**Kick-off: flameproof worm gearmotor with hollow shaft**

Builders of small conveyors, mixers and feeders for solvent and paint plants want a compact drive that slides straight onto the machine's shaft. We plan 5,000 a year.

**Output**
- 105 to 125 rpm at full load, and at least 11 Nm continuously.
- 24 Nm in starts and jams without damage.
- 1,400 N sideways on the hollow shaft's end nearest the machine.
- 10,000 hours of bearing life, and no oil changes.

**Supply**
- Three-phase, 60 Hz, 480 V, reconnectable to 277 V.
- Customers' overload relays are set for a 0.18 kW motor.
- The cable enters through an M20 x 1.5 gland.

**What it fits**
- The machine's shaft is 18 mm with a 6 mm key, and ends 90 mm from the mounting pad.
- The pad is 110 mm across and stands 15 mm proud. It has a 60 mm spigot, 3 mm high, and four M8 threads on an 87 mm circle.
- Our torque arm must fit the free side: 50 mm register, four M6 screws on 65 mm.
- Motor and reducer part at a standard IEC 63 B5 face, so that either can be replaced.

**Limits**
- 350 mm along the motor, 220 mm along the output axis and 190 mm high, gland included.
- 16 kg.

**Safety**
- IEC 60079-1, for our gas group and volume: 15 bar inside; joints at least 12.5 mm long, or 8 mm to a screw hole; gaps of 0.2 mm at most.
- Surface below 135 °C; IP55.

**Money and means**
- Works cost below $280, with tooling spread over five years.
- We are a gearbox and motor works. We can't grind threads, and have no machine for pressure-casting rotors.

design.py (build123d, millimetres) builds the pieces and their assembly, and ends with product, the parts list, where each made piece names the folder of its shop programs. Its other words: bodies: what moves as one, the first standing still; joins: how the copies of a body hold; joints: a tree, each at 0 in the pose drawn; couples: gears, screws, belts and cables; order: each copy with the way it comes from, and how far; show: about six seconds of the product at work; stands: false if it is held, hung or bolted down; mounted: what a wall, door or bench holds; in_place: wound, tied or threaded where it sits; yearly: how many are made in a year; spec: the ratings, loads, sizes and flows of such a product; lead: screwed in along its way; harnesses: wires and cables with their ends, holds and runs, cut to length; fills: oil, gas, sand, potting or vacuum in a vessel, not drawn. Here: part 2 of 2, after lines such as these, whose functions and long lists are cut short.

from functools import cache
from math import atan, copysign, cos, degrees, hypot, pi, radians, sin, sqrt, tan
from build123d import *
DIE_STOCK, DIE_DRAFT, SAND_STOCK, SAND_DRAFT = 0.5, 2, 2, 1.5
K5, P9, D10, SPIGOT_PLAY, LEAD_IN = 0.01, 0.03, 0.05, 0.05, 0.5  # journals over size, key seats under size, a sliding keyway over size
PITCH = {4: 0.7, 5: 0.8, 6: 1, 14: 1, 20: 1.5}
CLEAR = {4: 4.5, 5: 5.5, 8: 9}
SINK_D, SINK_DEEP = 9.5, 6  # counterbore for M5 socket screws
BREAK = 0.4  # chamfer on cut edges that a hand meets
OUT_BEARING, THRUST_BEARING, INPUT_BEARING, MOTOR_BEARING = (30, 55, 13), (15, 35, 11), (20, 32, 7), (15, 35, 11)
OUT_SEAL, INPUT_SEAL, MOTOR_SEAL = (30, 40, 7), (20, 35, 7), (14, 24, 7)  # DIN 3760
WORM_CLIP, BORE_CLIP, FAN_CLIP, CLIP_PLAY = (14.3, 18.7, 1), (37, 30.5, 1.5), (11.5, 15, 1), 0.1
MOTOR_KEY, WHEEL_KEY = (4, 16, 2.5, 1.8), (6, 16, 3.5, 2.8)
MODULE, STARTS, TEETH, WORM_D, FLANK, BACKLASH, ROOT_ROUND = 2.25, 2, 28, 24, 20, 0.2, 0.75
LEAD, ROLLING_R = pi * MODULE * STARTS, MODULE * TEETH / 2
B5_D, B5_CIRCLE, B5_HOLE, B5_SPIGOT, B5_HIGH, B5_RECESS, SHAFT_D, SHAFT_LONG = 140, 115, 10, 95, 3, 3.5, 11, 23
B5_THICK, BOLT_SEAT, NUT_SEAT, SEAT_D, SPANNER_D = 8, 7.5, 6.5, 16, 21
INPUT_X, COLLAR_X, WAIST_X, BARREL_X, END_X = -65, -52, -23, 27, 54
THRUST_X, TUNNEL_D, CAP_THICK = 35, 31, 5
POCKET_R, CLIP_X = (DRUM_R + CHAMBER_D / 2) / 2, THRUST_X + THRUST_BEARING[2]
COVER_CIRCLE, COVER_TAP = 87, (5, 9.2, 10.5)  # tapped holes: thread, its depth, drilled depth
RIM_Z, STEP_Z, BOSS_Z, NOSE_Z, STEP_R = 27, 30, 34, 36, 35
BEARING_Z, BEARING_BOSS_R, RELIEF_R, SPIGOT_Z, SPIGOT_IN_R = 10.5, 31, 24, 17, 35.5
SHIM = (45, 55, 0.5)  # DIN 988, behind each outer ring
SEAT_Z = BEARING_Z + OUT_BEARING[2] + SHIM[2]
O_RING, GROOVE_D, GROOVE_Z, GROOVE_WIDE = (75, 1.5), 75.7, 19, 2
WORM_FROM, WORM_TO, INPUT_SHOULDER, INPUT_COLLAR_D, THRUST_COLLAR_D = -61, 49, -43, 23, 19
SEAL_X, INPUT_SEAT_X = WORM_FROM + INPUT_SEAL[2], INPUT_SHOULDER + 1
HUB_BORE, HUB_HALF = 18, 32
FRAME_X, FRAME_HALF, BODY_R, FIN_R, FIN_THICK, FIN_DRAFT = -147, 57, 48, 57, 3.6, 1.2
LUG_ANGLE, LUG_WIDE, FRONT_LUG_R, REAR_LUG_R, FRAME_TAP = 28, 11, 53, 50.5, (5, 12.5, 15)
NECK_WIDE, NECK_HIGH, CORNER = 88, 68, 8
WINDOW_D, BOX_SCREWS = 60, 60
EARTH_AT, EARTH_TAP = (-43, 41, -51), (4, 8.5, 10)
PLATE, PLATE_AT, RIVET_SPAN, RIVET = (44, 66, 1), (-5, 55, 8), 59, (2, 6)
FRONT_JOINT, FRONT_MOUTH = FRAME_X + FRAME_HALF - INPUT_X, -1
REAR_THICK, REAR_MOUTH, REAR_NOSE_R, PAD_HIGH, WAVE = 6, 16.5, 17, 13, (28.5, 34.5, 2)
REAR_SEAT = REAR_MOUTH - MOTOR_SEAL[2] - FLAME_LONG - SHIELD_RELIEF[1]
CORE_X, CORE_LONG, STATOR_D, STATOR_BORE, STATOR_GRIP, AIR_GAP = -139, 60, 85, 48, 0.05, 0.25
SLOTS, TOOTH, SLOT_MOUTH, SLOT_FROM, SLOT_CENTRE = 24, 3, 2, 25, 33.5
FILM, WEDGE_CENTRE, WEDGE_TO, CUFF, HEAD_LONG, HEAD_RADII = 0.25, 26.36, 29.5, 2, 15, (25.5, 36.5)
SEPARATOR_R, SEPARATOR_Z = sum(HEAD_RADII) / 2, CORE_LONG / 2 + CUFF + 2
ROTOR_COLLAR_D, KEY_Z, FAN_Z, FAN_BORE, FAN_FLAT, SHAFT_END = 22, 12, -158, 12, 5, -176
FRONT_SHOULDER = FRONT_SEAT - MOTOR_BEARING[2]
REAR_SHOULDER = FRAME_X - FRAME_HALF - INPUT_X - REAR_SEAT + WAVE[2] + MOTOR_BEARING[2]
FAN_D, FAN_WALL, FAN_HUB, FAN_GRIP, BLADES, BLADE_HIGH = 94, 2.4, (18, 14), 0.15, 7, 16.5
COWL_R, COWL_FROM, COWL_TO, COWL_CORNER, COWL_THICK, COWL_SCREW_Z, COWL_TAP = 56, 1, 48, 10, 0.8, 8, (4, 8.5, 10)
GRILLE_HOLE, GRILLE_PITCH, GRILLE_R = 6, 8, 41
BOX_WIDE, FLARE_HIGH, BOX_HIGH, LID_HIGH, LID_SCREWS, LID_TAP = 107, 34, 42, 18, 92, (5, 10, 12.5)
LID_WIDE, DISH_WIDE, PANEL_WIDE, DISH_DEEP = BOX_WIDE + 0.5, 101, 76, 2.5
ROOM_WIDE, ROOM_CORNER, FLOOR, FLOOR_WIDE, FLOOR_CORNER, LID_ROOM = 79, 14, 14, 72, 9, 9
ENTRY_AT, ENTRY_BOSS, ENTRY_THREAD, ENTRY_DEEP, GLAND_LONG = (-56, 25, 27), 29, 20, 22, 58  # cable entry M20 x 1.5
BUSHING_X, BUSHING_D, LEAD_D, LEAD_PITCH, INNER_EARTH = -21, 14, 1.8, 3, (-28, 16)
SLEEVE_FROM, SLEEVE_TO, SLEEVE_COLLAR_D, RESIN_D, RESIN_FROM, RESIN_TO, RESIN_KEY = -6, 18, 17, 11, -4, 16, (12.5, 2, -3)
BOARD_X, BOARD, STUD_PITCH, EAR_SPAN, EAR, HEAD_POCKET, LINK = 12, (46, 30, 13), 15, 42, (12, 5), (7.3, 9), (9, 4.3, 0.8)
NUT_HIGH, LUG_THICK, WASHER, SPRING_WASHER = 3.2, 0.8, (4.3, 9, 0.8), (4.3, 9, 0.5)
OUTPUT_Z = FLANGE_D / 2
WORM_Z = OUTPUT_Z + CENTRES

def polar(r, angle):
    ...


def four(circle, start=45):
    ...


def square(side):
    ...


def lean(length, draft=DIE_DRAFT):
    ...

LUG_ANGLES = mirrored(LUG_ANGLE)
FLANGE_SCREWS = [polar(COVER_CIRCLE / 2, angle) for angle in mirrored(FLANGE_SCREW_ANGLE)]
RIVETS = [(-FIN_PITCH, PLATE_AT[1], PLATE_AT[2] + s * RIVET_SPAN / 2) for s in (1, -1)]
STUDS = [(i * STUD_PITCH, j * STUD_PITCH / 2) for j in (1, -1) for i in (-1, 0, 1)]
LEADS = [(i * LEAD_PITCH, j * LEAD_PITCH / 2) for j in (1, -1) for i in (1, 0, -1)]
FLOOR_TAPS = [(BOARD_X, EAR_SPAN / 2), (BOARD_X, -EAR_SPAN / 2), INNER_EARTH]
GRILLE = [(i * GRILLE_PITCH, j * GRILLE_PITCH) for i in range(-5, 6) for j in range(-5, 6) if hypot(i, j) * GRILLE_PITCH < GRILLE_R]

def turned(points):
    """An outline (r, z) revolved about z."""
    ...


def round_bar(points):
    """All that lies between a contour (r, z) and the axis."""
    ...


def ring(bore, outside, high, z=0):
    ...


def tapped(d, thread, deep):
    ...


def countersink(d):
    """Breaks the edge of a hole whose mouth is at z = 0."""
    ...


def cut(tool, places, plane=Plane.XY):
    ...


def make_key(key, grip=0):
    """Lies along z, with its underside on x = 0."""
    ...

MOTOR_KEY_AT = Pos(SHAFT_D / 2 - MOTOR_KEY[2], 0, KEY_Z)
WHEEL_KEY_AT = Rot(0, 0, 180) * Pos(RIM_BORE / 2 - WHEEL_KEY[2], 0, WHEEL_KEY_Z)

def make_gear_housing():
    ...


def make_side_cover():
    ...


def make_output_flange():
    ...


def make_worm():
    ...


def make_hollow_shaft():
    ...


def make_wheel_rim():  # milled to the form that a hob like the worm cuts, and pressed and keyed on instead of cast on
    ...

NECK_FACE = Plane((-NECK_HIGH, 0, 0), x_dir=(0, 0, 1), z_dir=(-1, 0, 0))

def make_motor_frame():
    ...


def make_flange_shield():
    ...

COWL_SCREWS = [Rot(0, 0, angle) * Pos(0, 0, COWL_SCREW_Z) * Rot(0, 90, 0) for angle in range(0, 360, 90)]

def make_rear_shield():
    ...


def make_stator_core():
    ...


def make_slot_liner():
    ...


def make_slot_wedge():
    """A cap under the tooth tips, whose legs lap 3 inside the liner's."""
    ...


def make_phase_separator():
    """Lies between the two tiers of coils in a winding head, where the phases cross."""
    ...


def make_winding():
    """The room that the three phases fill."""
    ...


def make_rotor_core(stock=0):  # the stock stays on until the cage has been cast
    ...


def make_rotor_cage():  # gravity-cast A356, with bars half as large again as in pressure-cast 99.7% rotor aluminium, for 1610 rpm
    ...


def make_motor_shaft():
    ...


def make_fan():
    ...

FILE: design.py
def cowl_form(grow, start=COWL_FROM):
    """The cowl's inside, grown outward."""
    top = COWL_TO - COWL_THICK + grow
    return turned([(0, start), (COWL_R + grow, start), (COWL_R + grow, top, COWL_CORNER + grow), (0, top)])


def make_cowl():
    hole = ring(0, CLEAR[4], 4, COWL_R - 2)
    with BuildPart() as cowl:
        add(cowl_form(COWL_THICK) - cowl_form(0), rotation=(0, 0, 45))
        with BuildSketch(Plane.XY.offset(COWL_TO)), Locations(GRILLE):
            RectangleRounded(GRILLE_HOLE, GRILLE_HOLE, 1)
        extrude(amount=-2, mode=Mode.SUBTRACT)
        add([place * hole for place in COWL_SCREWS], mode=Mode.SUBTRACT)
    return cowl.part


PLATE_HOLES = [(x - PLATE_AT[0], PLATE_AT[2] - z) for x, _, z in RIVETS]


def make_rating_plate():
    with BuildPart() as plate:
        with BuildSketch():
            RectangleRounded(*PLATE[:2], 1)
            with Locations(PLATE_HOLES):
                Circle(RIVET[0] / 2 + 0.1, mode=Mode.SUBTRACT)
        extrude(amount=PLATE[2])
    return plate.part


@cache
def terminal_box_casting():
    top, (entry_x, entry_y, entry_z) = BOX_HIGH + SAND_STOCK, ENTRY_AT
    with BuildPart() as box:
        for z, wide in ((-SAND_STOCK, NECK_WIDE - 1), (0, NECK_WIDE), (FLARE_HIGH, BOX_WIDE - 0.5), (top, BOX_WIDE)):
            with BuildSketch(Plane.XY.offset(z)):
                RectangleRounded(wide, wide, CORNER)
        loft(ruled=True)
        for x, wide in ((entry_x - SAND_STOCK, ENTRY_BOSS), (-ROOM_WIDE / 2, ENTRY_BOSS + 2)):  # boss for the gland
            with BuildSketch(Plane((x, entry_y, entry_z), x_dir=(0, 1, 0), z_dir=(1, 0, lean(1, SAND_DRAFT)))):
                with BuildLine():
                    ThreePointArc((-wide / 2, 0), (0, -wide / 2), (wide / 2, 0))
                    Polyline((wide / 2, 0), (wide / 2 + 1, top), (-wide / 2 - 1, top), (-wide / 2, 0))
                make_face()
        loft(ruled=True)
        split(bisect_by=Plane.XY.offset(top), keep=Keep.BOTTOM)
        with BuildSketch(Plane.XY.offset(top)):
            RectangleRounded(ROOM_WIDE, ROOM_WIDE, ROOM_CORNER)
        extrude(amount=FLOOR - BOX_HIGH, taper=2, mode=Mode.SUBTRACT)
        fillet(box.faces().filter_by(Plane.XY).sort_by(Axis.Z)[1].edges(), 3)
    return box.part


BUSHING_HOLE = [(BUSHING_D / 2 + LEAD_IN, 0), (BUSHING_D / 2, LEAD_IN), (BUSHING_D / 2, FLOOR)]


def make_terminal_box():
    casting = terminal_box_casting()
    with BuildPart() as box:
        add(casting)
        Box(-2 * ENTRY_AT[0], 2 * BOX_WIDE, BOX_HIGH, align=(Align.CENTER, Align.CENTER, Align.MIN), mode=Mode.INTERSECT)
        chamfer(box.faces().sort_by(Axis.Z)[-1].outer_wire().edges(), BREAK)
        with BuildSketch(Plane.XY.offset(FLOOR)):
            RectangleRounded(FLOOR_WIDE, FLOOR_WIDE, FLOOR_CORNER)
        extrude(amount=BOX_HIGH, mode=Mode.SUBTRACT)
        cut(ring(0, CLEAR[5], FLOOR), square(BOX_SCREWS))
        cut(round_bar(BUSHING_HOLE), [(BUSHING_X, 0)])
        cut(tapped(*EARTH_TAP), FLOOR_TAPS, Plane.XY.offset(FLOOR))
        cut(tapped(*LID_TAP), square(LID_SCREWS), Plane.XY.offset(BOX_HIGH))
        cut(Rot(0, 90, 0) * ring(0, ENTRY_THREAD, ENTRY_DEEP), [ENTRY_AT])
    return box.part


@cache
def lid_casting():
    with BuildPart() as lid:
        for high in (DISH_DEEP, DISH_DEEP - LID_HIGH - SAND_STOCK):
            with BuildSketch(Plane.XY.offset(LID_HIGH - DISH_DEEP)):
                RectangleRounded(LID_WIDE, LID_WIDE, CORNER)
            extrude(amount=high, taper=SAND_DRAFT)
        fillet(lid.edges().group_by(Axis.Z)[-1], 1.2)
        with BuildPart(mode=Mode.SUBTRACT):  # sunk panel between the screws' pads
            for z, wide in ((LID_HIGH - DISH_DEEP, PANEL_WIDE), (LID_HIGH, DISH_WIDE)):
                with BuildSketch(Plane.XY.offset(z)):
                    Rectangle(wide, wide)
            loft(ruled=True)
            with Locations(Plane.XY.offset(LID_HIGH - DISH_DEEP / 2)), Locations(square(LID_SCREWS)):
                Cone(CORNER + 1, CORNER - 1, DISH_DEEP, mode=Mode.SUBTRACT)
        with BuildSketch(Plane.XY.offset(-SAND_STOCK)):
            RectangleRounded(ROOM_WIDE, ROOM_WIDE, ROOM_CORNER)
        extrude(amount=LID_ROOM + SAND_STOCK, taper=3, mode=Mode.SUBTRACT)
        fillet(lid.faces().filter_by(Plane.XY).sort_by(Axis.Z)[1].edges(), 3)
    return lid.part


def make_lid():
    casting = lid_casting()
    with BuildPart() as lid:
        add(casting)
        split(bisect_by=Plane.XY)
        chamfer(lid.faces().sort_by(Axis.Z)[0].outer_wire().edges(), BREAK)
        with Locations(Plane.XY.offset(LID_HIGH)), Locations(square(LID_SCREWS)):
            CounterBoreHole(CLEAR[5] / 2, SINK_D / 2, SINK_DEEP)
        cut(countersink(SINK_D), square(LID_SCREWS), Plane.XY.offset(LID_HIGH))
    return lid.part


SLEEVE_R = (BUSHING_D - SPIGOT_PLAY) / 2
SLEEVE = [(BUSHING_D / 2 - 0.7, SLEEVE_TO), (BUSHING_D / 2, SLEEVE_TO - 0.7), (BUSHING_D / 2, FLOOR - LEAD_IN), (SLEEVE_R, FLOOR - 1), (SLEEVE_R, 0),
          (SLEEVE_COLLAR_D / 2, 0), (SLEEVE_COLLAR_D / 2, SLEEVE_FROM)]


def make_bushing_sleeve():
    """A cup whose floor spaces the leads and keeps the resin in; its outside is a flame path, and ends in M14 x 1 for the nut that draws its collar tight."""
    room = ring(0, RESIN_D, SLEEVE_TO - RESIN_FROM, RESIN_FROM) + ring(0, *RESIN_KEY)
    with BuildPart() as sleeve:
        add(round_bar(SLEEVE))
        add(room, mode=Mode.SUBTRACT)
        with Locations(LEADS):
            Hole(LEAD_D / 2)
    return sleeve.part


def make_lead_bushing():
    """Resin round the six leads, keyed in the sleeve's groove. Each lead is bared and tinned solid over 12 inside it, so that it bonds to metal."""
    with BuildPart() as bushing:
        add([ring(0, RESIN_D, RESIN_TO - RESIN_FROM, RESIN_FROM), ring(0, *RESIN_KEY)])
        with Locations(LEADS):
            Hole(LEAD_D / 2)
    return bushing.part


def make_terminal_board():
    with BuildPart() as board:
        with BuildSketch():
            RectangleRounded(*BOARD[:2], 3)
        extrude(amount=BOARD[2], taper=1.5)
        with BuildSketch():
            SlotCenterToCenter(EAR_SPAN, EAR[0], rotation=90)
        extrude(amount=EAR[1], taper=1.5)
        with BuildSketch(), Locations(STUDS):  # the studs' heads can't turn, and stay clear of the floor
            RegularPolygon(HEAD_POCKET[0] / 2 + 0.1, 6, major_radius=False)
        extrude(amount=HEAD_POCKET[1], taper=1, mode=Mode.SUBTRACT)
        with BuildSketch(Plane.XY.offset(BOARD[2])), Locations(*STUDS, (0, EAR_SPAN / 2), (0, -EAR_SPAN / 2)):
            Circle(CLEAR[4] / 2 + 0.05)
        extrude(amount=-BOARD[2], taper=0.75, mode=Mode.SUBTRACT)
    return board.part


def make_link():
    with BuildPart() as link:
        with BuildSketch():
            SlotCenterToCenter(STUD_PITCH, LINK[0])
            with GridLocations(STUD_PITCH, 0, 2, 1):
                Circle(LINK[1] / 2, mode=Mode.SUBTRACT)
        extrude(amount=LINK[2])
    return link.part


# ---- Bought parts

def raceway(r, wide):
    return [(r, 0.25 * wide), (r - 0.1 * wide, wide / 2, wide / 3), (r, 0.75 * wide)]


def make_inner_ring(bore, outside, wide):
    r, land = bore / 2, bore / 2 + 0.16 * (outside - bore)
    return turned([(r, 0, 0.6), (land, 0), *raceway(land, wide), (land, wide), (r, wide, 0.6)])


def make_outer_ring(bore, outside, wide):
    shield, land, r = bore / 2 + 0.16 * (outside - bore) + 0.05, outside / 2 - 0.16 * (outside - bore), outside / 2
    return turned([(shield, 0.3), (land, 0.3), (land, 0), (r, 0, 0.5), (r, wide, 0.5), (land, wide), (land, wide - 0.3), (shield, wide - 0.3),
                   *raceway(shield, wide)[::-1]])


def make_seal(bore, outside, wide):
    """The lip and the open side face z = 0."""
    lip, r = bore / 2 - 0.2, outside / 2
    return turned([(r, 0), (r, wide, 0.5), (lip + 0.6, wide), (lip + 0.8, 3.5), (lip, 2.4), (lip, 1.6), (lip + 0.8, 1), (lip + 2.2, 1), (lip + 2.2, wide - 1.5),
                   (r - 1.3, wide - 1.5), (r - 1.3, 0)])


def make_end_cap():
    r = THRUST_BEARING[1] / 2
    return turned([(r, 0), (r, CAP_THICK, 0.5), (0, CAP_THICK), (0, CAP_THICK - 1.5), (r - 1.5, CAP_THICK - 1.5), (r - 1.5, 0)])


def make_o_ring():
    with BuildPart() as seal:
        Torus(sum(O_RING) / 2, O_RING[1] / 2)
    return seal.part


def make_circlip(groove, edge, thick):
    with BuildPart() as clip:
        add(ring(*sorted((groove, edge)), thick))
        Box(groove, groove / 6, 3 * thick, align=(Align.MIN, Align.CENTER, Align.CENTER), mode=Mode.SUBTRACT)
    return clip.part


def make_wave_washer(thick=0.4, preload=0.4):
    bore, outside, high = WAVE
    rise = (high + preload - thick) / 2
    wave = [(x, rise * (1 + cos(4 * pi * x / (bore + outside)))) for x in range(-20, 21, 2)]
    with BuildPart() as washer:
        with BuildSketch(Plane.XZ):
            with BuildLine():
                under, over = Spline(wave), Spline([(x, z + thick) for x, z in wave])
                Line(under @ 0, over @ 0)
                Line(under @ 1, over @ 1)
            make_face()
        extrude(amount=outside, both=True)
        add(ring(bore, outside, 3 * high, -high), mode=Mode.INTERSECT)
    return washer.part


def hexagon(flats, high, z=0):
    r, edge = flats / 2, 0.06 * flats
    with BuildPart() as head:
        with BuildSketch(Plane.XY.offset(z)):
            RegularPolygon(r, 6, major_radius=False)
        extrude(amount=high)
        add(turned([(0, z), (0.98 * r, z), (1.16 * r, z + edge), (1.16 * r, z + high - edge), (0.98 * r, z + high), (0, z + high)]), mode=Mode.INTERSECT)
    return head.part


def shank(d, long):
    return turned([(0, 0), (d / 2, 0), (d / 2, 0.12 * d - long), (0.38 * d, -long), (0, -long)])


def make_bolt(d, long, flats, high):
    return hexagon(flats, high) + shank(d, long)


def make_nut(d, flats, high):
    return hexagon(flats, high) - ring(0, d, high)


def make_lock_nut(d, flats, high, overall):
    return make_nut(d, flats, high) + turned([(d / 2, high), (0.47 * flats, high), (0.47 * flats, overall, 1), (d / 2, overall)])


def make_socket_screw(long, d=5, head=8.5, key=4):
    with BuildPart() as screw:
        add(shank(d, long) + turned([(0, 0), (head / 2, 0), (head / 2, d, 0.5), (0, d)]))
        with BuildSketch(Plane.XY.offset(d)):
            RegularPolygon(key / 2, 6, major_radius=False)
        extrude(amount=-0.55 * d, mode=Mode.SUBTRACT)
    return screw.part


def make_pan_screw(long, d=4, head=8, high=3.1):
    with BuildPart() as screw:
        add(shank(d, long) + turned([(0, 0), (head / 2, 0), (head / 2, high, 1.7), (0, high)]))
        with BuildSketch(Plane.XY.offset(high)):
            Rectangle(d, 0.9)
            Rectangle(0.9, d)
        extrude(amount=-1.8, mode=Mode.SUBTRACT)
    return screw.part


def make_drive_stud():
    return shank(*RIVET) + turned([(0, 0), (1.8, 0), (1.8, 1.3, 1.2), (0, 1.3)])


def make_gland():
    with BuildPart() as gland:
        add(shank(ENTRY_THREAD, 15) + turned([(0, 0), (11.5, 0), (11.5, GLAND_LONG - 7), (13.5, GLAND_LONG - 7), (13.5, GLAND_LONG, 3), (0, GLAND_LONG)]))
        add([hexagon(27, high, z) for z, high in ((0, 6), (14, 14), (36, 9))])
        Hole(6)
    return gland.part


# ---- Where the pieces stand

def on_worm(x):
    """On the motor's axis, with z toward the reducer's far end and y up."""
    return Plane((x, 0, WORM_Z), x_dir=(0, 1, 0), z_dir=(1, 0, 0)).location


def up(z):
    return Pos(0, 0, z)


FLIP, UPRIGHT = Rot(0, 180, 0), Rot(-90, 0, 0)
NEAR = Pos(0, 0, OUTPUT_Z) * Plane.XZ.location
SIDES = (NEAR, NEAR * FLIP)
FRONT, MIDDLE, CORES, REAR = on_worm(INPUT_X), on_worm(FRAME_X), on_worm(CORE_X), on_worm(FRAME_X - FRAME_HALF) * FLIP
BOX = MIDDLE * NECK_FACE.location
ON_BOARD = BOX * Pos(BOARD_X, 0, FLOOR)
IN_SLOTS = [CORES * Rot(0, 0, 360 * k / SLOTS) for k in range(SLOTS)]
MOTOR_BEARINGS = (FRONT * up(FRONT_SHOULDER), FRONT * up(REAR_SHOULDER) * FLIP)

# Each lead's lug is locked between two nuts. Above them, in star for 480 V, the links lie stacked across W2, U2 and V2, levelled by washers
LUG_Z = BOARD[2] + NUT_HIGH
LEVEL = [LUG_Z + LUG_THICK + NUT_HIGH + k * LINK[2] for k in range(4)]
LINKS = [(s * STUD_PITCH / 2, -STUD_PITCH / 2, z) for s, z in zip((-1, 1, -1), LEVEL)]
WASHERS = [(*STUDS[k], LEVEL[level]) for k, level in ((0, 0), (1, 0), (2, 0), (5, 0), (3, 1), (5, 2))]
TERMINALS = {name: (*at, LUG_Z) for name, at in zip(("U1", "V1", "W1", "W2", "U2", "V2"), STUDS)}

# Seats of the spring washers: under the cowl, earth and board screws and the terminal nuts
EARTHS = (MIDDLE * Pos(EARTH_AT) * UPRIGHT, BOX * Pos(*INNER_EARTH, FLOOR))
COWL_SEATS, EARTH_SEATS = [REAR * place * up(COWL_R + COWL_THICK) for place in COWL_SCREWS], [place * up(WASHER[2]) for place in EARTHS]
BOARD_SEATS = [BOX * Pos(*at, FLOOR + EAR[1]) for at in FLOOR_TAPS[:2]]
NUT_SEATS = [ON_BOARD * Pos(*at, LEVEL[1 if at[1] > 0 else 3]) for at in STUDS]
SPRUNG = up(SPRING_WASHER[2])

if __name__ == "__main__":
    liner, wedge, separator, link, o_ring = make_slot_liner(), make_slot_wedge(), make_phase_separator(), make_link(), make_o_ring()
    socket = {long: make_socket_screw(long) for long in (12, 16, 20, 25, 30)}
    pan = {long: make_pan_screw(long) for long in (8, 12)}
    bolt, nut, stud, brass_nut = make_bolt(8, 25, 13, 5.3), make_lock_nut(8, 13, 6.8, 9.2), make_bolt(4, 20, 7, 2.8), make_nut(4, 7, NUT_HIGH)
    washer, spring_washer, shim, flange_screw = ring(*WASHER), ring(*SPRING_WASHER), ring(*SHIM), make_bolt(5, 12, 8, 3.5)
    assembly = Compound(children=[
        Pos(0, 0, OUTPUT_Z) * make_gear_housing(),  # Gear housing-1
        NEAR * make_side_cover(),  # Side cover-1
        NEAR * FLIP * make_output_flange(),  # Output flange-1
        NEAR * make_hollow_shaft(),  # Hollow shaft-1
        NEAR * Rot(0, 0, 180) * make_wheel_rim(),  # Wheel rim-1
        NEAR * WHEEL_KEY_AT * make_key(WHEEL_KEY),  # Wheel key-1
        *[side * up(SEAT_Z - SHIM[2]) * shim for side in SIDES],  # Shim
        *[side * up(BEARING_Z) * make_inner_ring(*OUT_BEARING) for side in SIDES],  # Output bearing inner
        *[side * up(BEARING_Z) * make_outer_ring(*OUT_BEARING) for side in SIDES],  # Output bearing outer
        *[side * up(SEAT_Z + 0.5) * make_seal(*OUT_SEAL) for side in SIDES],  # Output seal
        *[side * up(GROOVE_Z + GROOVE_WIDE / 2) * o_ring for side in SIDES],  # O-ring
        *[NEAR * Pos(*at, RIM_Z) * socket[12] for at in four(COVER_CIRCLE)],  # Cover screw
        *[NEAR * Pos(*at, -RIM_Z) * FLIP * flange_screw for at in FLANGE_SCREWS],  # Flange screw
        on_worm(0) * make_worm(),  # Worm-1
        on_worm(THRUST_X) * make_inner_ring(*THRUST_BEARING),  # Far bearing inner-1
        on_worm(THRUST_X) * make_outer_ring(*THRUST_BEARING),  # Far bearing outer-1
        on_worm(INPUT_SHOULDER) * FLIP * make_inner_ring(*INPUT_BEARING),  # Input bearing inner-1
        on_worm(INPUT_SHOULDER) * FLIP * make_outer_ring(*INPUT_BEARING),  # Input bearing outer-1
        on_worm(CLIP_X) * make_circlip(*WORM_CLIP),  # Worm circlip-1
        on_worm(CLIP_X) * make_circlip(*BORE_CLIP),  # Bore circlip-1
        on_worm(END_X - LEAD_IN - CAP_THICK) * make_end_cap(),  # End cap-1
        on_worm(SEAL_X) * FLIP * make_seal(*INPUT_SEAL),  # Input seal-1
        *[FRONT * Pos(*at, BOLT_SEAT) * bolt for at in four(B5_CIRCLE)],  # Motor bolt
        *[FRONT * Pos(*at, -NUT_SEAT) * FLIP * nut for at in four(B5_CIRCLE)],  # Motor nut
        MIDDLE * make_motor_frame(),  # Motor frame-1
        FRONT * make_flange_shield(),  # Flange shield-1
        REAR * make_rear_shield(),  # Rear shield-1
        *[FRONT * Pos(*polar(FRONT_LUG_R, angle), -SINK_DEEP) * socket[30] for angle in LUG_ANGLES],  # Front screw
        *[REAR * Pos(*polar(REAR_LUG_R, angle), REAR_THICK) * socket[16] for angle in LUG_ANGLES],  # Rear screw
        CORES * make_stator_core(),  # Stator core-1
        *[place * liner for place in IN_SLOTS],  # Slot liner
        *[place * wedge for place in IN_SLOTS],  # Slot wedge
        CORES * make_winding(),  # Winding-1
        *[end * up(SEPARATOR_Z) * separator for end in (CORES, CORES * FLIP)],  # Phase separator
        CORES * make_rotor_core(),  # Rotor core-1
        CORES * make_rotor_cage(),  # Rotor cage-1
        FRONT * make_motor_shaft(),  # Motor shaft-1
        FRONT * MOTOR_KEY_AT * make_key(MOTOR_KEY),  # Motor key-1
        *[place * make_inner_ring(*MOTOR_BEARING) for place in MOTOR_BEARINGS],  # Motor bearing inner
        *[place * make_outer_ring(*MOTOR_BEARING) for place in MOTOR_BEARINGS],  # Motor bearing outer
        REAR * up(REAR_SEAT - WAVE[2]) * make_wave_washer(),  # Wave washer-1
        *[place * up(z - MOTOR_SEAL[2]) * make_seal(*MOTOR_SEAL) for place, z in ((FRONT, FRONT_MOUTH), (REAR, REAR_MOUTH))],  # Motor seal
        FRONT * up(FAN_Z) * Rot(180, 0, 0) * make_fan(),  # Fan-1
        FRONT * up(FAN_Z - FAN_HUB[1] - FAN_CLIP[2]) * make_circlip(*FAN_CLIP),  # Fan circlip-1
        REAR * make_cowl(),  # Cowl-1
        *[seat * spring_washer for seat in COWL_SEATS + EARTH_SEATS + BOARD_SEATS + NUT_SEATS],  # Spring washer
        *[seat * SPRUNG * pan[8] for seat in COWL_SEATS],  # Cowl screw
        MIDDLE * Pos(PLATE_AT) * UPRIGHT * make_rating_plate(),  # Rating plate-1
        *[MIDDLE * Pos(at) * UPRIGHT * up(PLATE[2]) * make_drive_stud() for at in RIVETS],  # Drive stud
        *[place * washer for place in EARTHS],  # Earth washer
        *[seat * SPRUNG * pan[8] for seat in EARTH_SEATS],  # Earth screw
        BOX * make_terminal_box(),  # Terminal box-1
        *[BOX * Pos(*at, FLOOR) * socket[25] for at in square(BOX_SCREWS)],  # Box screw
        BOX * Pos(BUSHING_X, 0, 0) * make_bushing_sleeve(),  # Bushing sleeve-1
        BOX * Pos(BUSHING_X, 0, 0) * make_lead_bushing(),  # Lead bushing-1
        BOX * Pos(BUSHING_X, 0, FLOOR) * Rot(0, 0, 30) * make_nut(BUSHING_D, 17, 3),  # Sleeve nut-1
        ON_BOARD * make_terminal_board(),  # Terminal board-1
        *[seat * SPRUNG * pan[12] for seat in BOARD_SEATS],  # Board screw
        *[ON_BOARD * Pos(*at, HEAD_POCKET[1]) * FLIP * stud for at in STUDS],  # Terminal stud
        *[ON_BOARD * Pos(*at, BOARD[2]) * brass_nut for at in STUDS],  # Stud nut
        *[ON_BOARD * Pos(*at, LUG_Z + LUG_THICK) * brass_nut for at in STUDS],  # Lug nut
        *[ON_BOARD * Pos(at) * link for at in LINKS],  # Link
        *[ON_BOARD * Pos(at) * washer for at in WASHERS],  # Terminal washer
        *[seat * SPRUNG * brass_nut for seat in NUT_SEATS],  # Terminal nut
        BOX * Pos(ENTRY_AT) * Rot(0, -90, 0) * make_gland(),  # Cable gland-1
        BOX * up(BOX_HIGH) * make_lid(),  # Lid-1
        *[BOX * Pos(*at, BOX_HIGH + LID_HIGH - SINK_DEEP) * socket[20] for at in square(LID_SCREWS)],  # Lid screw
    ])


def copies(name, last, first=1):
    return [f"{name}-{k}" for k in range(first, last + 1)]


def bearing(name, k=1):
    return [f"{name} bearing inner-{k}", f"{name} bearing outer-{k}"]


def put(what, way, travel):
    return {"put": [what] if isinstance(what, str) else what, "from": way, "travel": travel}


def in_box(x, y, z):
    return list((BOX * Pos(x, y, z)).position)


def lead(k, name, colour):
    """One end of a phase: from the winding's head through the resin and round the board to its stud."""
    (x, y, z), (u, v), rank = TERMINALS[name], LEADS[k], k % 3
    side = 1 if y > 0 else -1
    way = [in_box(BUSHING_X + u + 2, side * 9, FLOOR + 16 + 2 * rank), in_box(BOARD_X + x - 8 - 5 * rank, side * (27 + 4 * rank), FLOOR + z)]
    return {"name": f"Lead {name}", "after": "@stator",
            "ends": {"phase": {"on": "Winding-1", "by": "lead", "at": in_box(BUSHING_X - 3, side * (1.5 + 2.5 * (2 - rank)), HEAD_RADII[1] - NECK_HIGH), "out": FORE},
                     name: {"on": f"Terminal stud-{k + 1}", "by": "ring M4", "at": in_box(BOARD_X + x, y, FLOOR + z), "out": [0, 0, side], "row": FORE,
                            "after": "Board screw-2", "fitted_in_place": True}},
            "holds": {"resin": {"by": "Lead bushing-1", "at": in_box(BUSHING_X + u, v, FLOOR / 2), "along": FORE, "after": "@bushing"}},
            "runs": [["phase", 48, in_box(BUSHING_X + u, v, SLEEVE_FROM - 3), "resin", (65, 82, 105)[rank], *way, name]],
            "wires": [[name, "phase.1", f"{name}.1", f"0.5 mm2 XLPE {colour}", 0.56]]}


RIGHT, LEFT, BACK, FORE, ABOVE, BELOW = [1, 0, 0], [-1, 0, 0], [0, 1, 0], [0, -1, 0], [0, 0, 1], [0, 0, -1]
BLUE, GREY, YELLOW_ZINC = "#1d569f paint", "#a09d82 paint", "#b5a65e zinc steel"
MADE = {
    "Gear housing": ("aluminium A380", GREY), "Side cover": ("aluminium A380", GREY), "Output flange": ("aluminium A380", GREY),
    "Worm": ("nitriding steel 31CrMoV9", "steel"), "Hollow shaft": ("ductile iron", "blackened steel"), "Wheel rim": ("bronze CuSn12", "bronze"),
    "Motor frame": ("cast iron", BLUE), "Flange shield": ("cast iron", BLUE), "Rear shield": ("cast iron", BLUE),
    "Stator core": ("electrical steel M400-50A", "steel"), "Slot liner": ("polyester film", "white plastic"), "Slot wedge": ("polyester film", "white plastic"),
    "Winding": ("copper winding", "copper"), "Rotor core": ("electrical steel M400-50A", "steel"), "Rotor cage": ("aluminium A356", "aluminium"),
    "Motor shaft": ("steel C45", "steel"), "Fan": ("PA6-GF30", "black plastic"), "Cowl": ("steel DC01", BLUE),
    "Rating plate": ("stainless steel 304", "stainless steel"), "Terminal box": ("cast iron", BLUE), "Lid": ("cast iron", BLUE),
    "Lead bushing": ("cast epoxy", "black plastic"), "Terminal board": ("BMC", "black plastic"), "Link": ("brass C260", "brass"),
    "Phase separator": ("polyester film", "white plastic"), "Bushing sleeve": ("brass C360", "brass")}
RUBBER = {"material": "rubber NBR", "finish": "black rubber"}
SPRING = {"material": "spring steel", "finish": "blackened steel", "flexible": True}

product = {
    "name": "Worm gearmotor with hollow shaft",
    "yearly": 5000,
    "pieces": {
        **{name: {"folder": name.lower().replace(" ", "_"), "material": material, "finish": finish} for name, (material, finish) in MADE.items()},
        **{f"{name} bearing {half}": {"bought": f"BEARING {number}"} for name, number in (("Output", 6006), ("Far", 6202), ("Input", 6804)) for half in ("inner", "outer")},
        **{f"Motor bearing {half}": {"bought": "deep-groove ball bearing 6202-2Z, greased for life", "material": "steel", "finish": "steel"} for half in ("inner", "outer")},
        "Shim": {"bought": "shim ring DIN 988 45x55x0.5", "material": "steel", "finish": "steel"},
        "Output seal": {"bought": "radial shaft seal DIN 3760 A 30x40x7", **RUBBER},
        "Input seal": {"bought": "radial shaft seal DIN 3760 A 20x35x7", **RUBBER},
        "Motor seal": {"bought": "radial shaft seal DIN 3760 A 14x24x7", **RUBBER},
        "End cap": {"bought": "rubber-coated sealing end cap 35x5", **RUBBER, "finish": "#8f8b8c plastic"},
        "O-ring": {"bought": "ORING 75x1.5", **RUBBER},
        "Worm circlip": {"bought": "circlip DIN 471 15x1", **SPRING},
        "Bore circlip": {"bought": "circlip DIN 472 35x1.5", **SPRING},
        "Fan circlip": {"bought": "circlip DIN 471 12x1", **SPRING},
        "Sleeve nut": {"bought": "thin hexagon lock nut M14x1, 17 across flats", "material": "brass", "finish": "brass",
                       "threads": [{"male": False, "d": BUSHING_D, "pitch": PITCH[BUSHING_D], "from": [0, 0, 0], "to": [0, 0, 3]}]},
        "Wave washer": {"bought": "wave spring washer 28.5x34.5x0.4", **SPRING},
        "Motor key": {"bought": "parallel key DIN 6885 A 4x4x16", "material": "steel C45", "finish": "steel"},
        "Wheel key": {"bought": "parallel key DIN 6885 A 6x6x16", "material": "steel C45", "finish": "steel"},
        "Cover screw": {"bought": "ISO4762 M5x12", "finish": YELLOW_ZINC},
        "Flange screw": {"bought": "ISO4017 M5x12", "finish": YELLOW_ZINC},
        "Motor bolt": {"bought": "ISO4017 M8x25", "finish": YELLOW_ZINC},
        "Motor nut": {"bought": "ISO7040 M8", "finish": YELLOW_ZINC},
        "Front screw": {"bought": "ISO4762 M5x30"},
        "Rear screw": {"bought": "ISO4762 M5x16"},
        "Box screw": {"bought": "ISO4762 M5x25"},
        "Lid screw": {"bought": "ISO4762 M5x20", "finish": "blackened steel"},
        "Cowl screw": {"bought": "ISO7045 M4x8"},
        "Earth screw": {"bought": "ISO7045 M4x8"},
        "Earth washer": {"bought": "ISO7089 M4"},
        "Spring washer": {"bought": "DIN137 M4"},
        "Board screw": {"bought": "ISO7045 M4x12"},
        "Terminal stud": {"bought": "ISO4017 M4x20", "material": "brass", "finish": "brass"},
        "Stud nut": {"bought": "ISO4032 M4", "material": "brass", "finish": "brass"},
        "Lug nut": {"bought": "ISO4032 M4", "material": "brass", "finish": "brass"},
        "Terminal nut": {"bought": "ISO4032 M4", "material": "brass", "finish": "brass"},
        "Terminal washer": {"bought": "ISO7089 M4", "material": "brass", "finish": "brass"},
        "Drive stud": {"bought": "round-head grooved pin ISO 8746 2x6", "material": "steel", "finish": YELLOW_ZINC},
        "Cable gland": {"bought": "flameproof cable gland M20x1.5 for armoured cable", "material": "brass", "finish": "nickel", "grams": 150,
                        "threads": [{"male": True, "d": ENTRY_THREAD, "pitch": PITCH[ENTRY_THREAD], "from": [0, 0, 0], "to": [0, 0, -15]}]}},
    "bodies": {
        "frame": ["Gear housing-1"],
        "rotor": ["Motor shaft-1", "Rotor core-1", "Rotor cage-1", "Motor key-1", "Fan-1", "Fan circlip-1", *copies("Motor bearing inner", 2),
                  "Worm-1", "Worm circlip-1", "Far bearing inner-1", "Input bearing inner-1"],
        "wheel": ["Hollow shaft-1", "Wheel rim-1", "Wheel key-1", *copies("Output bearing inner", 2)]},
    "joins": [
        # Seals, end cap and grooved pins are sold over size, and drawn at the size of their holes
        *[[a, b, "press"] for a, b in (
            ("Wheel rim-1", "Hollow shaft-1"), ("Wheel key-1", "Hollow shaft-1"), ("Output bearing inner-1", "Hollow shaft-1"), ("Output bearing inner-2", "Hollow shaft-1"),
            ("Output seal-1", "Side cover-1"), ("Output seal-2", "Output flange-1"), ("Input seal-1", "Gear housing-1"), ("End cap-1", "Gear housing-1"),
            ("Far bearing inner-1", "Worm-1"), ("Input bearing inner-1", "Worm-1"), ("Stator core-1", "Motor frame-1"), ("Rotor core-1", "Motor shaft-1"),
            ("Motor bearing inner-1", "Motor shaft-1"), ("Motor bearing inner-2", "Motor shaft-1"), ("Motor key-1", "Motor shaft-1"), ("Fan-1", "Motor shaft-1"),
            ("Motor seal-1", "Flange shield-1"), ("Motor seal-2", "Rear shield-1"), ("Drive stud-1", "Motor frame-1"), ("Drive stud-2", "Motor frame-1"))],
        # Circlips are sprung into their grooves with pliers
        *[[clip, seat, "snap"] for clip, seat in (("Worm circlip-1", "Worm-1"), ("Bore circlip-1", "Gear housing-1"), ("Fan circlip-1", "Motor shaft-1"))],
        ["Rotor cage-1", "Rotor core-1", "overmould"],  # cast through the slots
        ["Lead bushing-1", "Bushing sleeve-1", "glue"],  # the poured resin bonds to the brass
        *[[film, other, "glue"] for film in copies("Slot liner", SLOTS) for other in ("Stator core-1", "Winding-1")],  # the glue is the winding's varnish, here and on the wedges
        *[[film, "Winding-1", "glue"] for film in copies("Slot wedge", SLOTS) + copies("Phase separator", 2)]],
    "joints": [{"name": "motor", "type": "hinge", "on": "frame", "moves": "rotor", "at": [0, 0, WORM_Z], "axis": RIGHT},
               {"name": "output", "type": "hinge", "on": "frame", "moves": "wheel", "at": [0, 0, OUTPUT_Z], "axis": FORE}],
    "couples": [{"follows": "output", "drive": "motor", "ratio": STARTS / TEETH, "between": ["Wheel rim-1", "Worm-1"], "starts": STARTS}],
    "order": [
        {"put": ["Gear housing-1"]},
        put(copies("Motor bolt", 4), RIGHT, 30),
        {"group": "flange", "steps": [{"put": ["Output flange-1"]}, put("O-ring-2", FORE, 15), put("Shim-2", FORE, 20)]},
        put("@flange", BACK, 30), *[{"put": [screw], "path": [[0, 14, 0], [0, 0, 3 * z]]} for screw, (_, z) in zip(copies("Flange screw", 4), FLANGE_SCREWS)],
        {"group": "wheel", "steps": [{"put": ["Hollow shaft-1"]}, put("Wheel key-1", LEFT, 15), put("Wheel rim-1", FORE, 45),
                                     put(bearing("Output", 1), FORE, 30), put(bearing("Output", 2), BACK, 30)]},
        put("@wheel", FORE, 65),
        {"group": "cover", "steps": [{"put": ["Side cover-1"]}, put("O-ring-1", BACK, 15), put("Shim-1", BACK, 20)]},
        put("@cover", FORE, 30), put(copies("Cover screw", 4), FORE, 25),
        {"group": "worm", "steps": [{"put": ["Worm-1"]}, put(bearing("Input"), LEFT, 25)]},
        {**put("@worm", LEFT, 120), "lead": LEAD, "at": [0, 0, WORM_Z]},  # screwed in through the wheel's throat
        put(bearing("Far"), RIGHT, 25), put("Worm circlip-1", RIGHT, 15), put("Bore circlip-1", RIGHT, 15),
        put("Input seal-1", LEFT, 20), put("Output seal-1", FORE, 20), put("Output seal-2", BACK, 40), put("End cap-1", RIGHT, 15),
        {"group": "motor", "steps": [
            {"put": ["Motor frame-1"]},
            # The wedges are drawn in together with the coils
            {"group": "stator", "steps": [{"put": ["Stator core-1"]}, put(copies("Slot liner", SLOTS), LEFT, 70), put(copies("Slot wedge", SLOTS), LEFT, 70),
                                          {"put": ["Winding-1"], "in_place": "wound"}, put("Phase separator-1", RIGHT, 20), put("Phase separator-2", LEFT, 20)]},
            # Potted on the stator's leads and tested on the bench; it is led out through the frame's window as the stator goes in
            {"group": "bushing", "steps": [{"put": ["Bushing sleeve-1"]}, {"put": ["Lead bushing-1"], "in_place": "poured"}]},
            put("@stator", RIGHT, 110), put("@bushing", FORE, 20),
            put("Terminal box-1", FORE, 25), put("Sleeve nut-1", FORE, 35), put(copies("Box screw", 4), FORE, 60),
            # The cage has no way in: it is cast in place in the core, which is ground afterwards
            {"group": "rotor", "steps": [{"put": ["Rotor core-1"]}, put("Rotor cage-1", RIGHT, 80), put("Motor shaft-1", RIGHT, 145),
                                         put(bearing("Motor", 1), RIGHT, 60), put(bearing("Motor", 2), LEFT, 60)]},
            put("@rotor", RIGHT, 160), put("Flange shield-1", RIGHT, 70), put(copies("Front screw", 4), RIGHT, 45),
            put("Wave washer-1", LEFT, 50), put("Rear shield-1", LEFT, 60), put(copies("Rear screw", 4), LEFT, 25),
            put("Motor seal-1", RIGHT, 35), put("Motor seal-2", LEFT, 35), put("Motor key-1", BACK, 10),
            put("Fan-1", LEFT, 25), put("Fan circlip-1", LEFT, 15), put("Cowl-1", LEFT, 50),
            *[put(f"{name}-{k}", way, 15) for k, way in enumerate((FORE, ABOVE, BACK, BELOW), 1) for name in ("Spring washer", "Cowl screw")],
            {"group": "board", "steps": [{"put": ["Terminal board-1"]}, put(copies("Terminal stud", 6), BACK, 35), put(copies("Stud nut", 6), FORE, 20)]},
            put("@board", FORE, 40), put(copies("Spring washer", 8, 7), FORE, 40), put(copies("Board screw", 2), FORE, 40), put(copies("Lug nut", 6), FORE, 25),
            put(["Link-1", *copies("Terminal washer", 4)], FORE, 25), put(["Link-2", "Terminal washer-5"], FORE, 25), put(["Link-3", "Terminal washer-6"], FORE, 25),
            put(copies("Spring washer", 14, 9), FORE, 25), put(copies("Terminal nut", 6), FORE, 25),
            put("Earth washer-2", FORE, 40), put("Spring washer-6", FORE, 40), put("Earth screw-2", FORE, 40),
            put("Cable gland-1", LEFT, 25), put("Lid-1", FORE, 20), put(copies("Lid screw", 4), FORE, 30),
            put("Earth washer-1", ABOVE, 15), put("Spring washer-5", ABOVE, 15), put("Earth screw-1", ABOVE, 20),
            put("Rating plate-1", ABOVE, 10), put(copies("Drive stud", 2), ABOVE, 10)]},
        put("@motor", LEFT, 35),
        *[{"put": [nut], "path": [[-11, 0, 0], [0, *polar(30, 45 + 90 * k)]]} for k, nut in enumerate(copies("Motor nut", 4))]],
    "harnesses": [lead(k, name, colour) for k, (name, colour) in enumerate(zip(TERMINALS, ("brown", "black", "grey", "grey", "brown", "black")))],
    "fills": [{"in": "Gear housing-1", "of": "synthetic gear oil", "litres": 0.075}],  # for life, filled before the end cap goes in
    # The metal flame paths are greased against water; fuses and overload relay belong to the installation
    "spec": {"volts": 480, "watts": 180, "ip": 55, "size": [315, 198, 167], "grams": 13800,
             # The two B5 faces are bolted to each other, and take an outside part only when motor or reducer is changed
             "mates": [["Hollow shaft-1", "keyed hub 18"], ["Gear housing-1", "IEC 63 B5 input"], ["Flange shield-1", "IEC 63 B5 motor", [INPUT_X, 0, WORM_Z], RIGHT],
                       ["Output flange-1", "PCD 87"], ["Side cover-1", "PCD 65"], ["Terminal box-1", "M20x1.5"]],
             "work": [{"drive": "motor", "by": "motor", "out": "output", "travel": 360 * STARTS / TEETH, "newtons": 12300, "rated": 1070}],
             "loads": [{"joint": "output", "newton_metres": 27}, {"on": "Hollow shaft-1", "newtons": 1580, "way": BELOW, "at": [0, HUB_HALF, OUTPUT_Z]},
                       {"in": "Motor frame-1", "bar": 15}]},
    "show": [{"move": {"motor": 360 * TEETH / STARTS}, "seconds": 6, "steady": True}],
    "stands": False,
    "mounted": ["Output flange-1"],
}
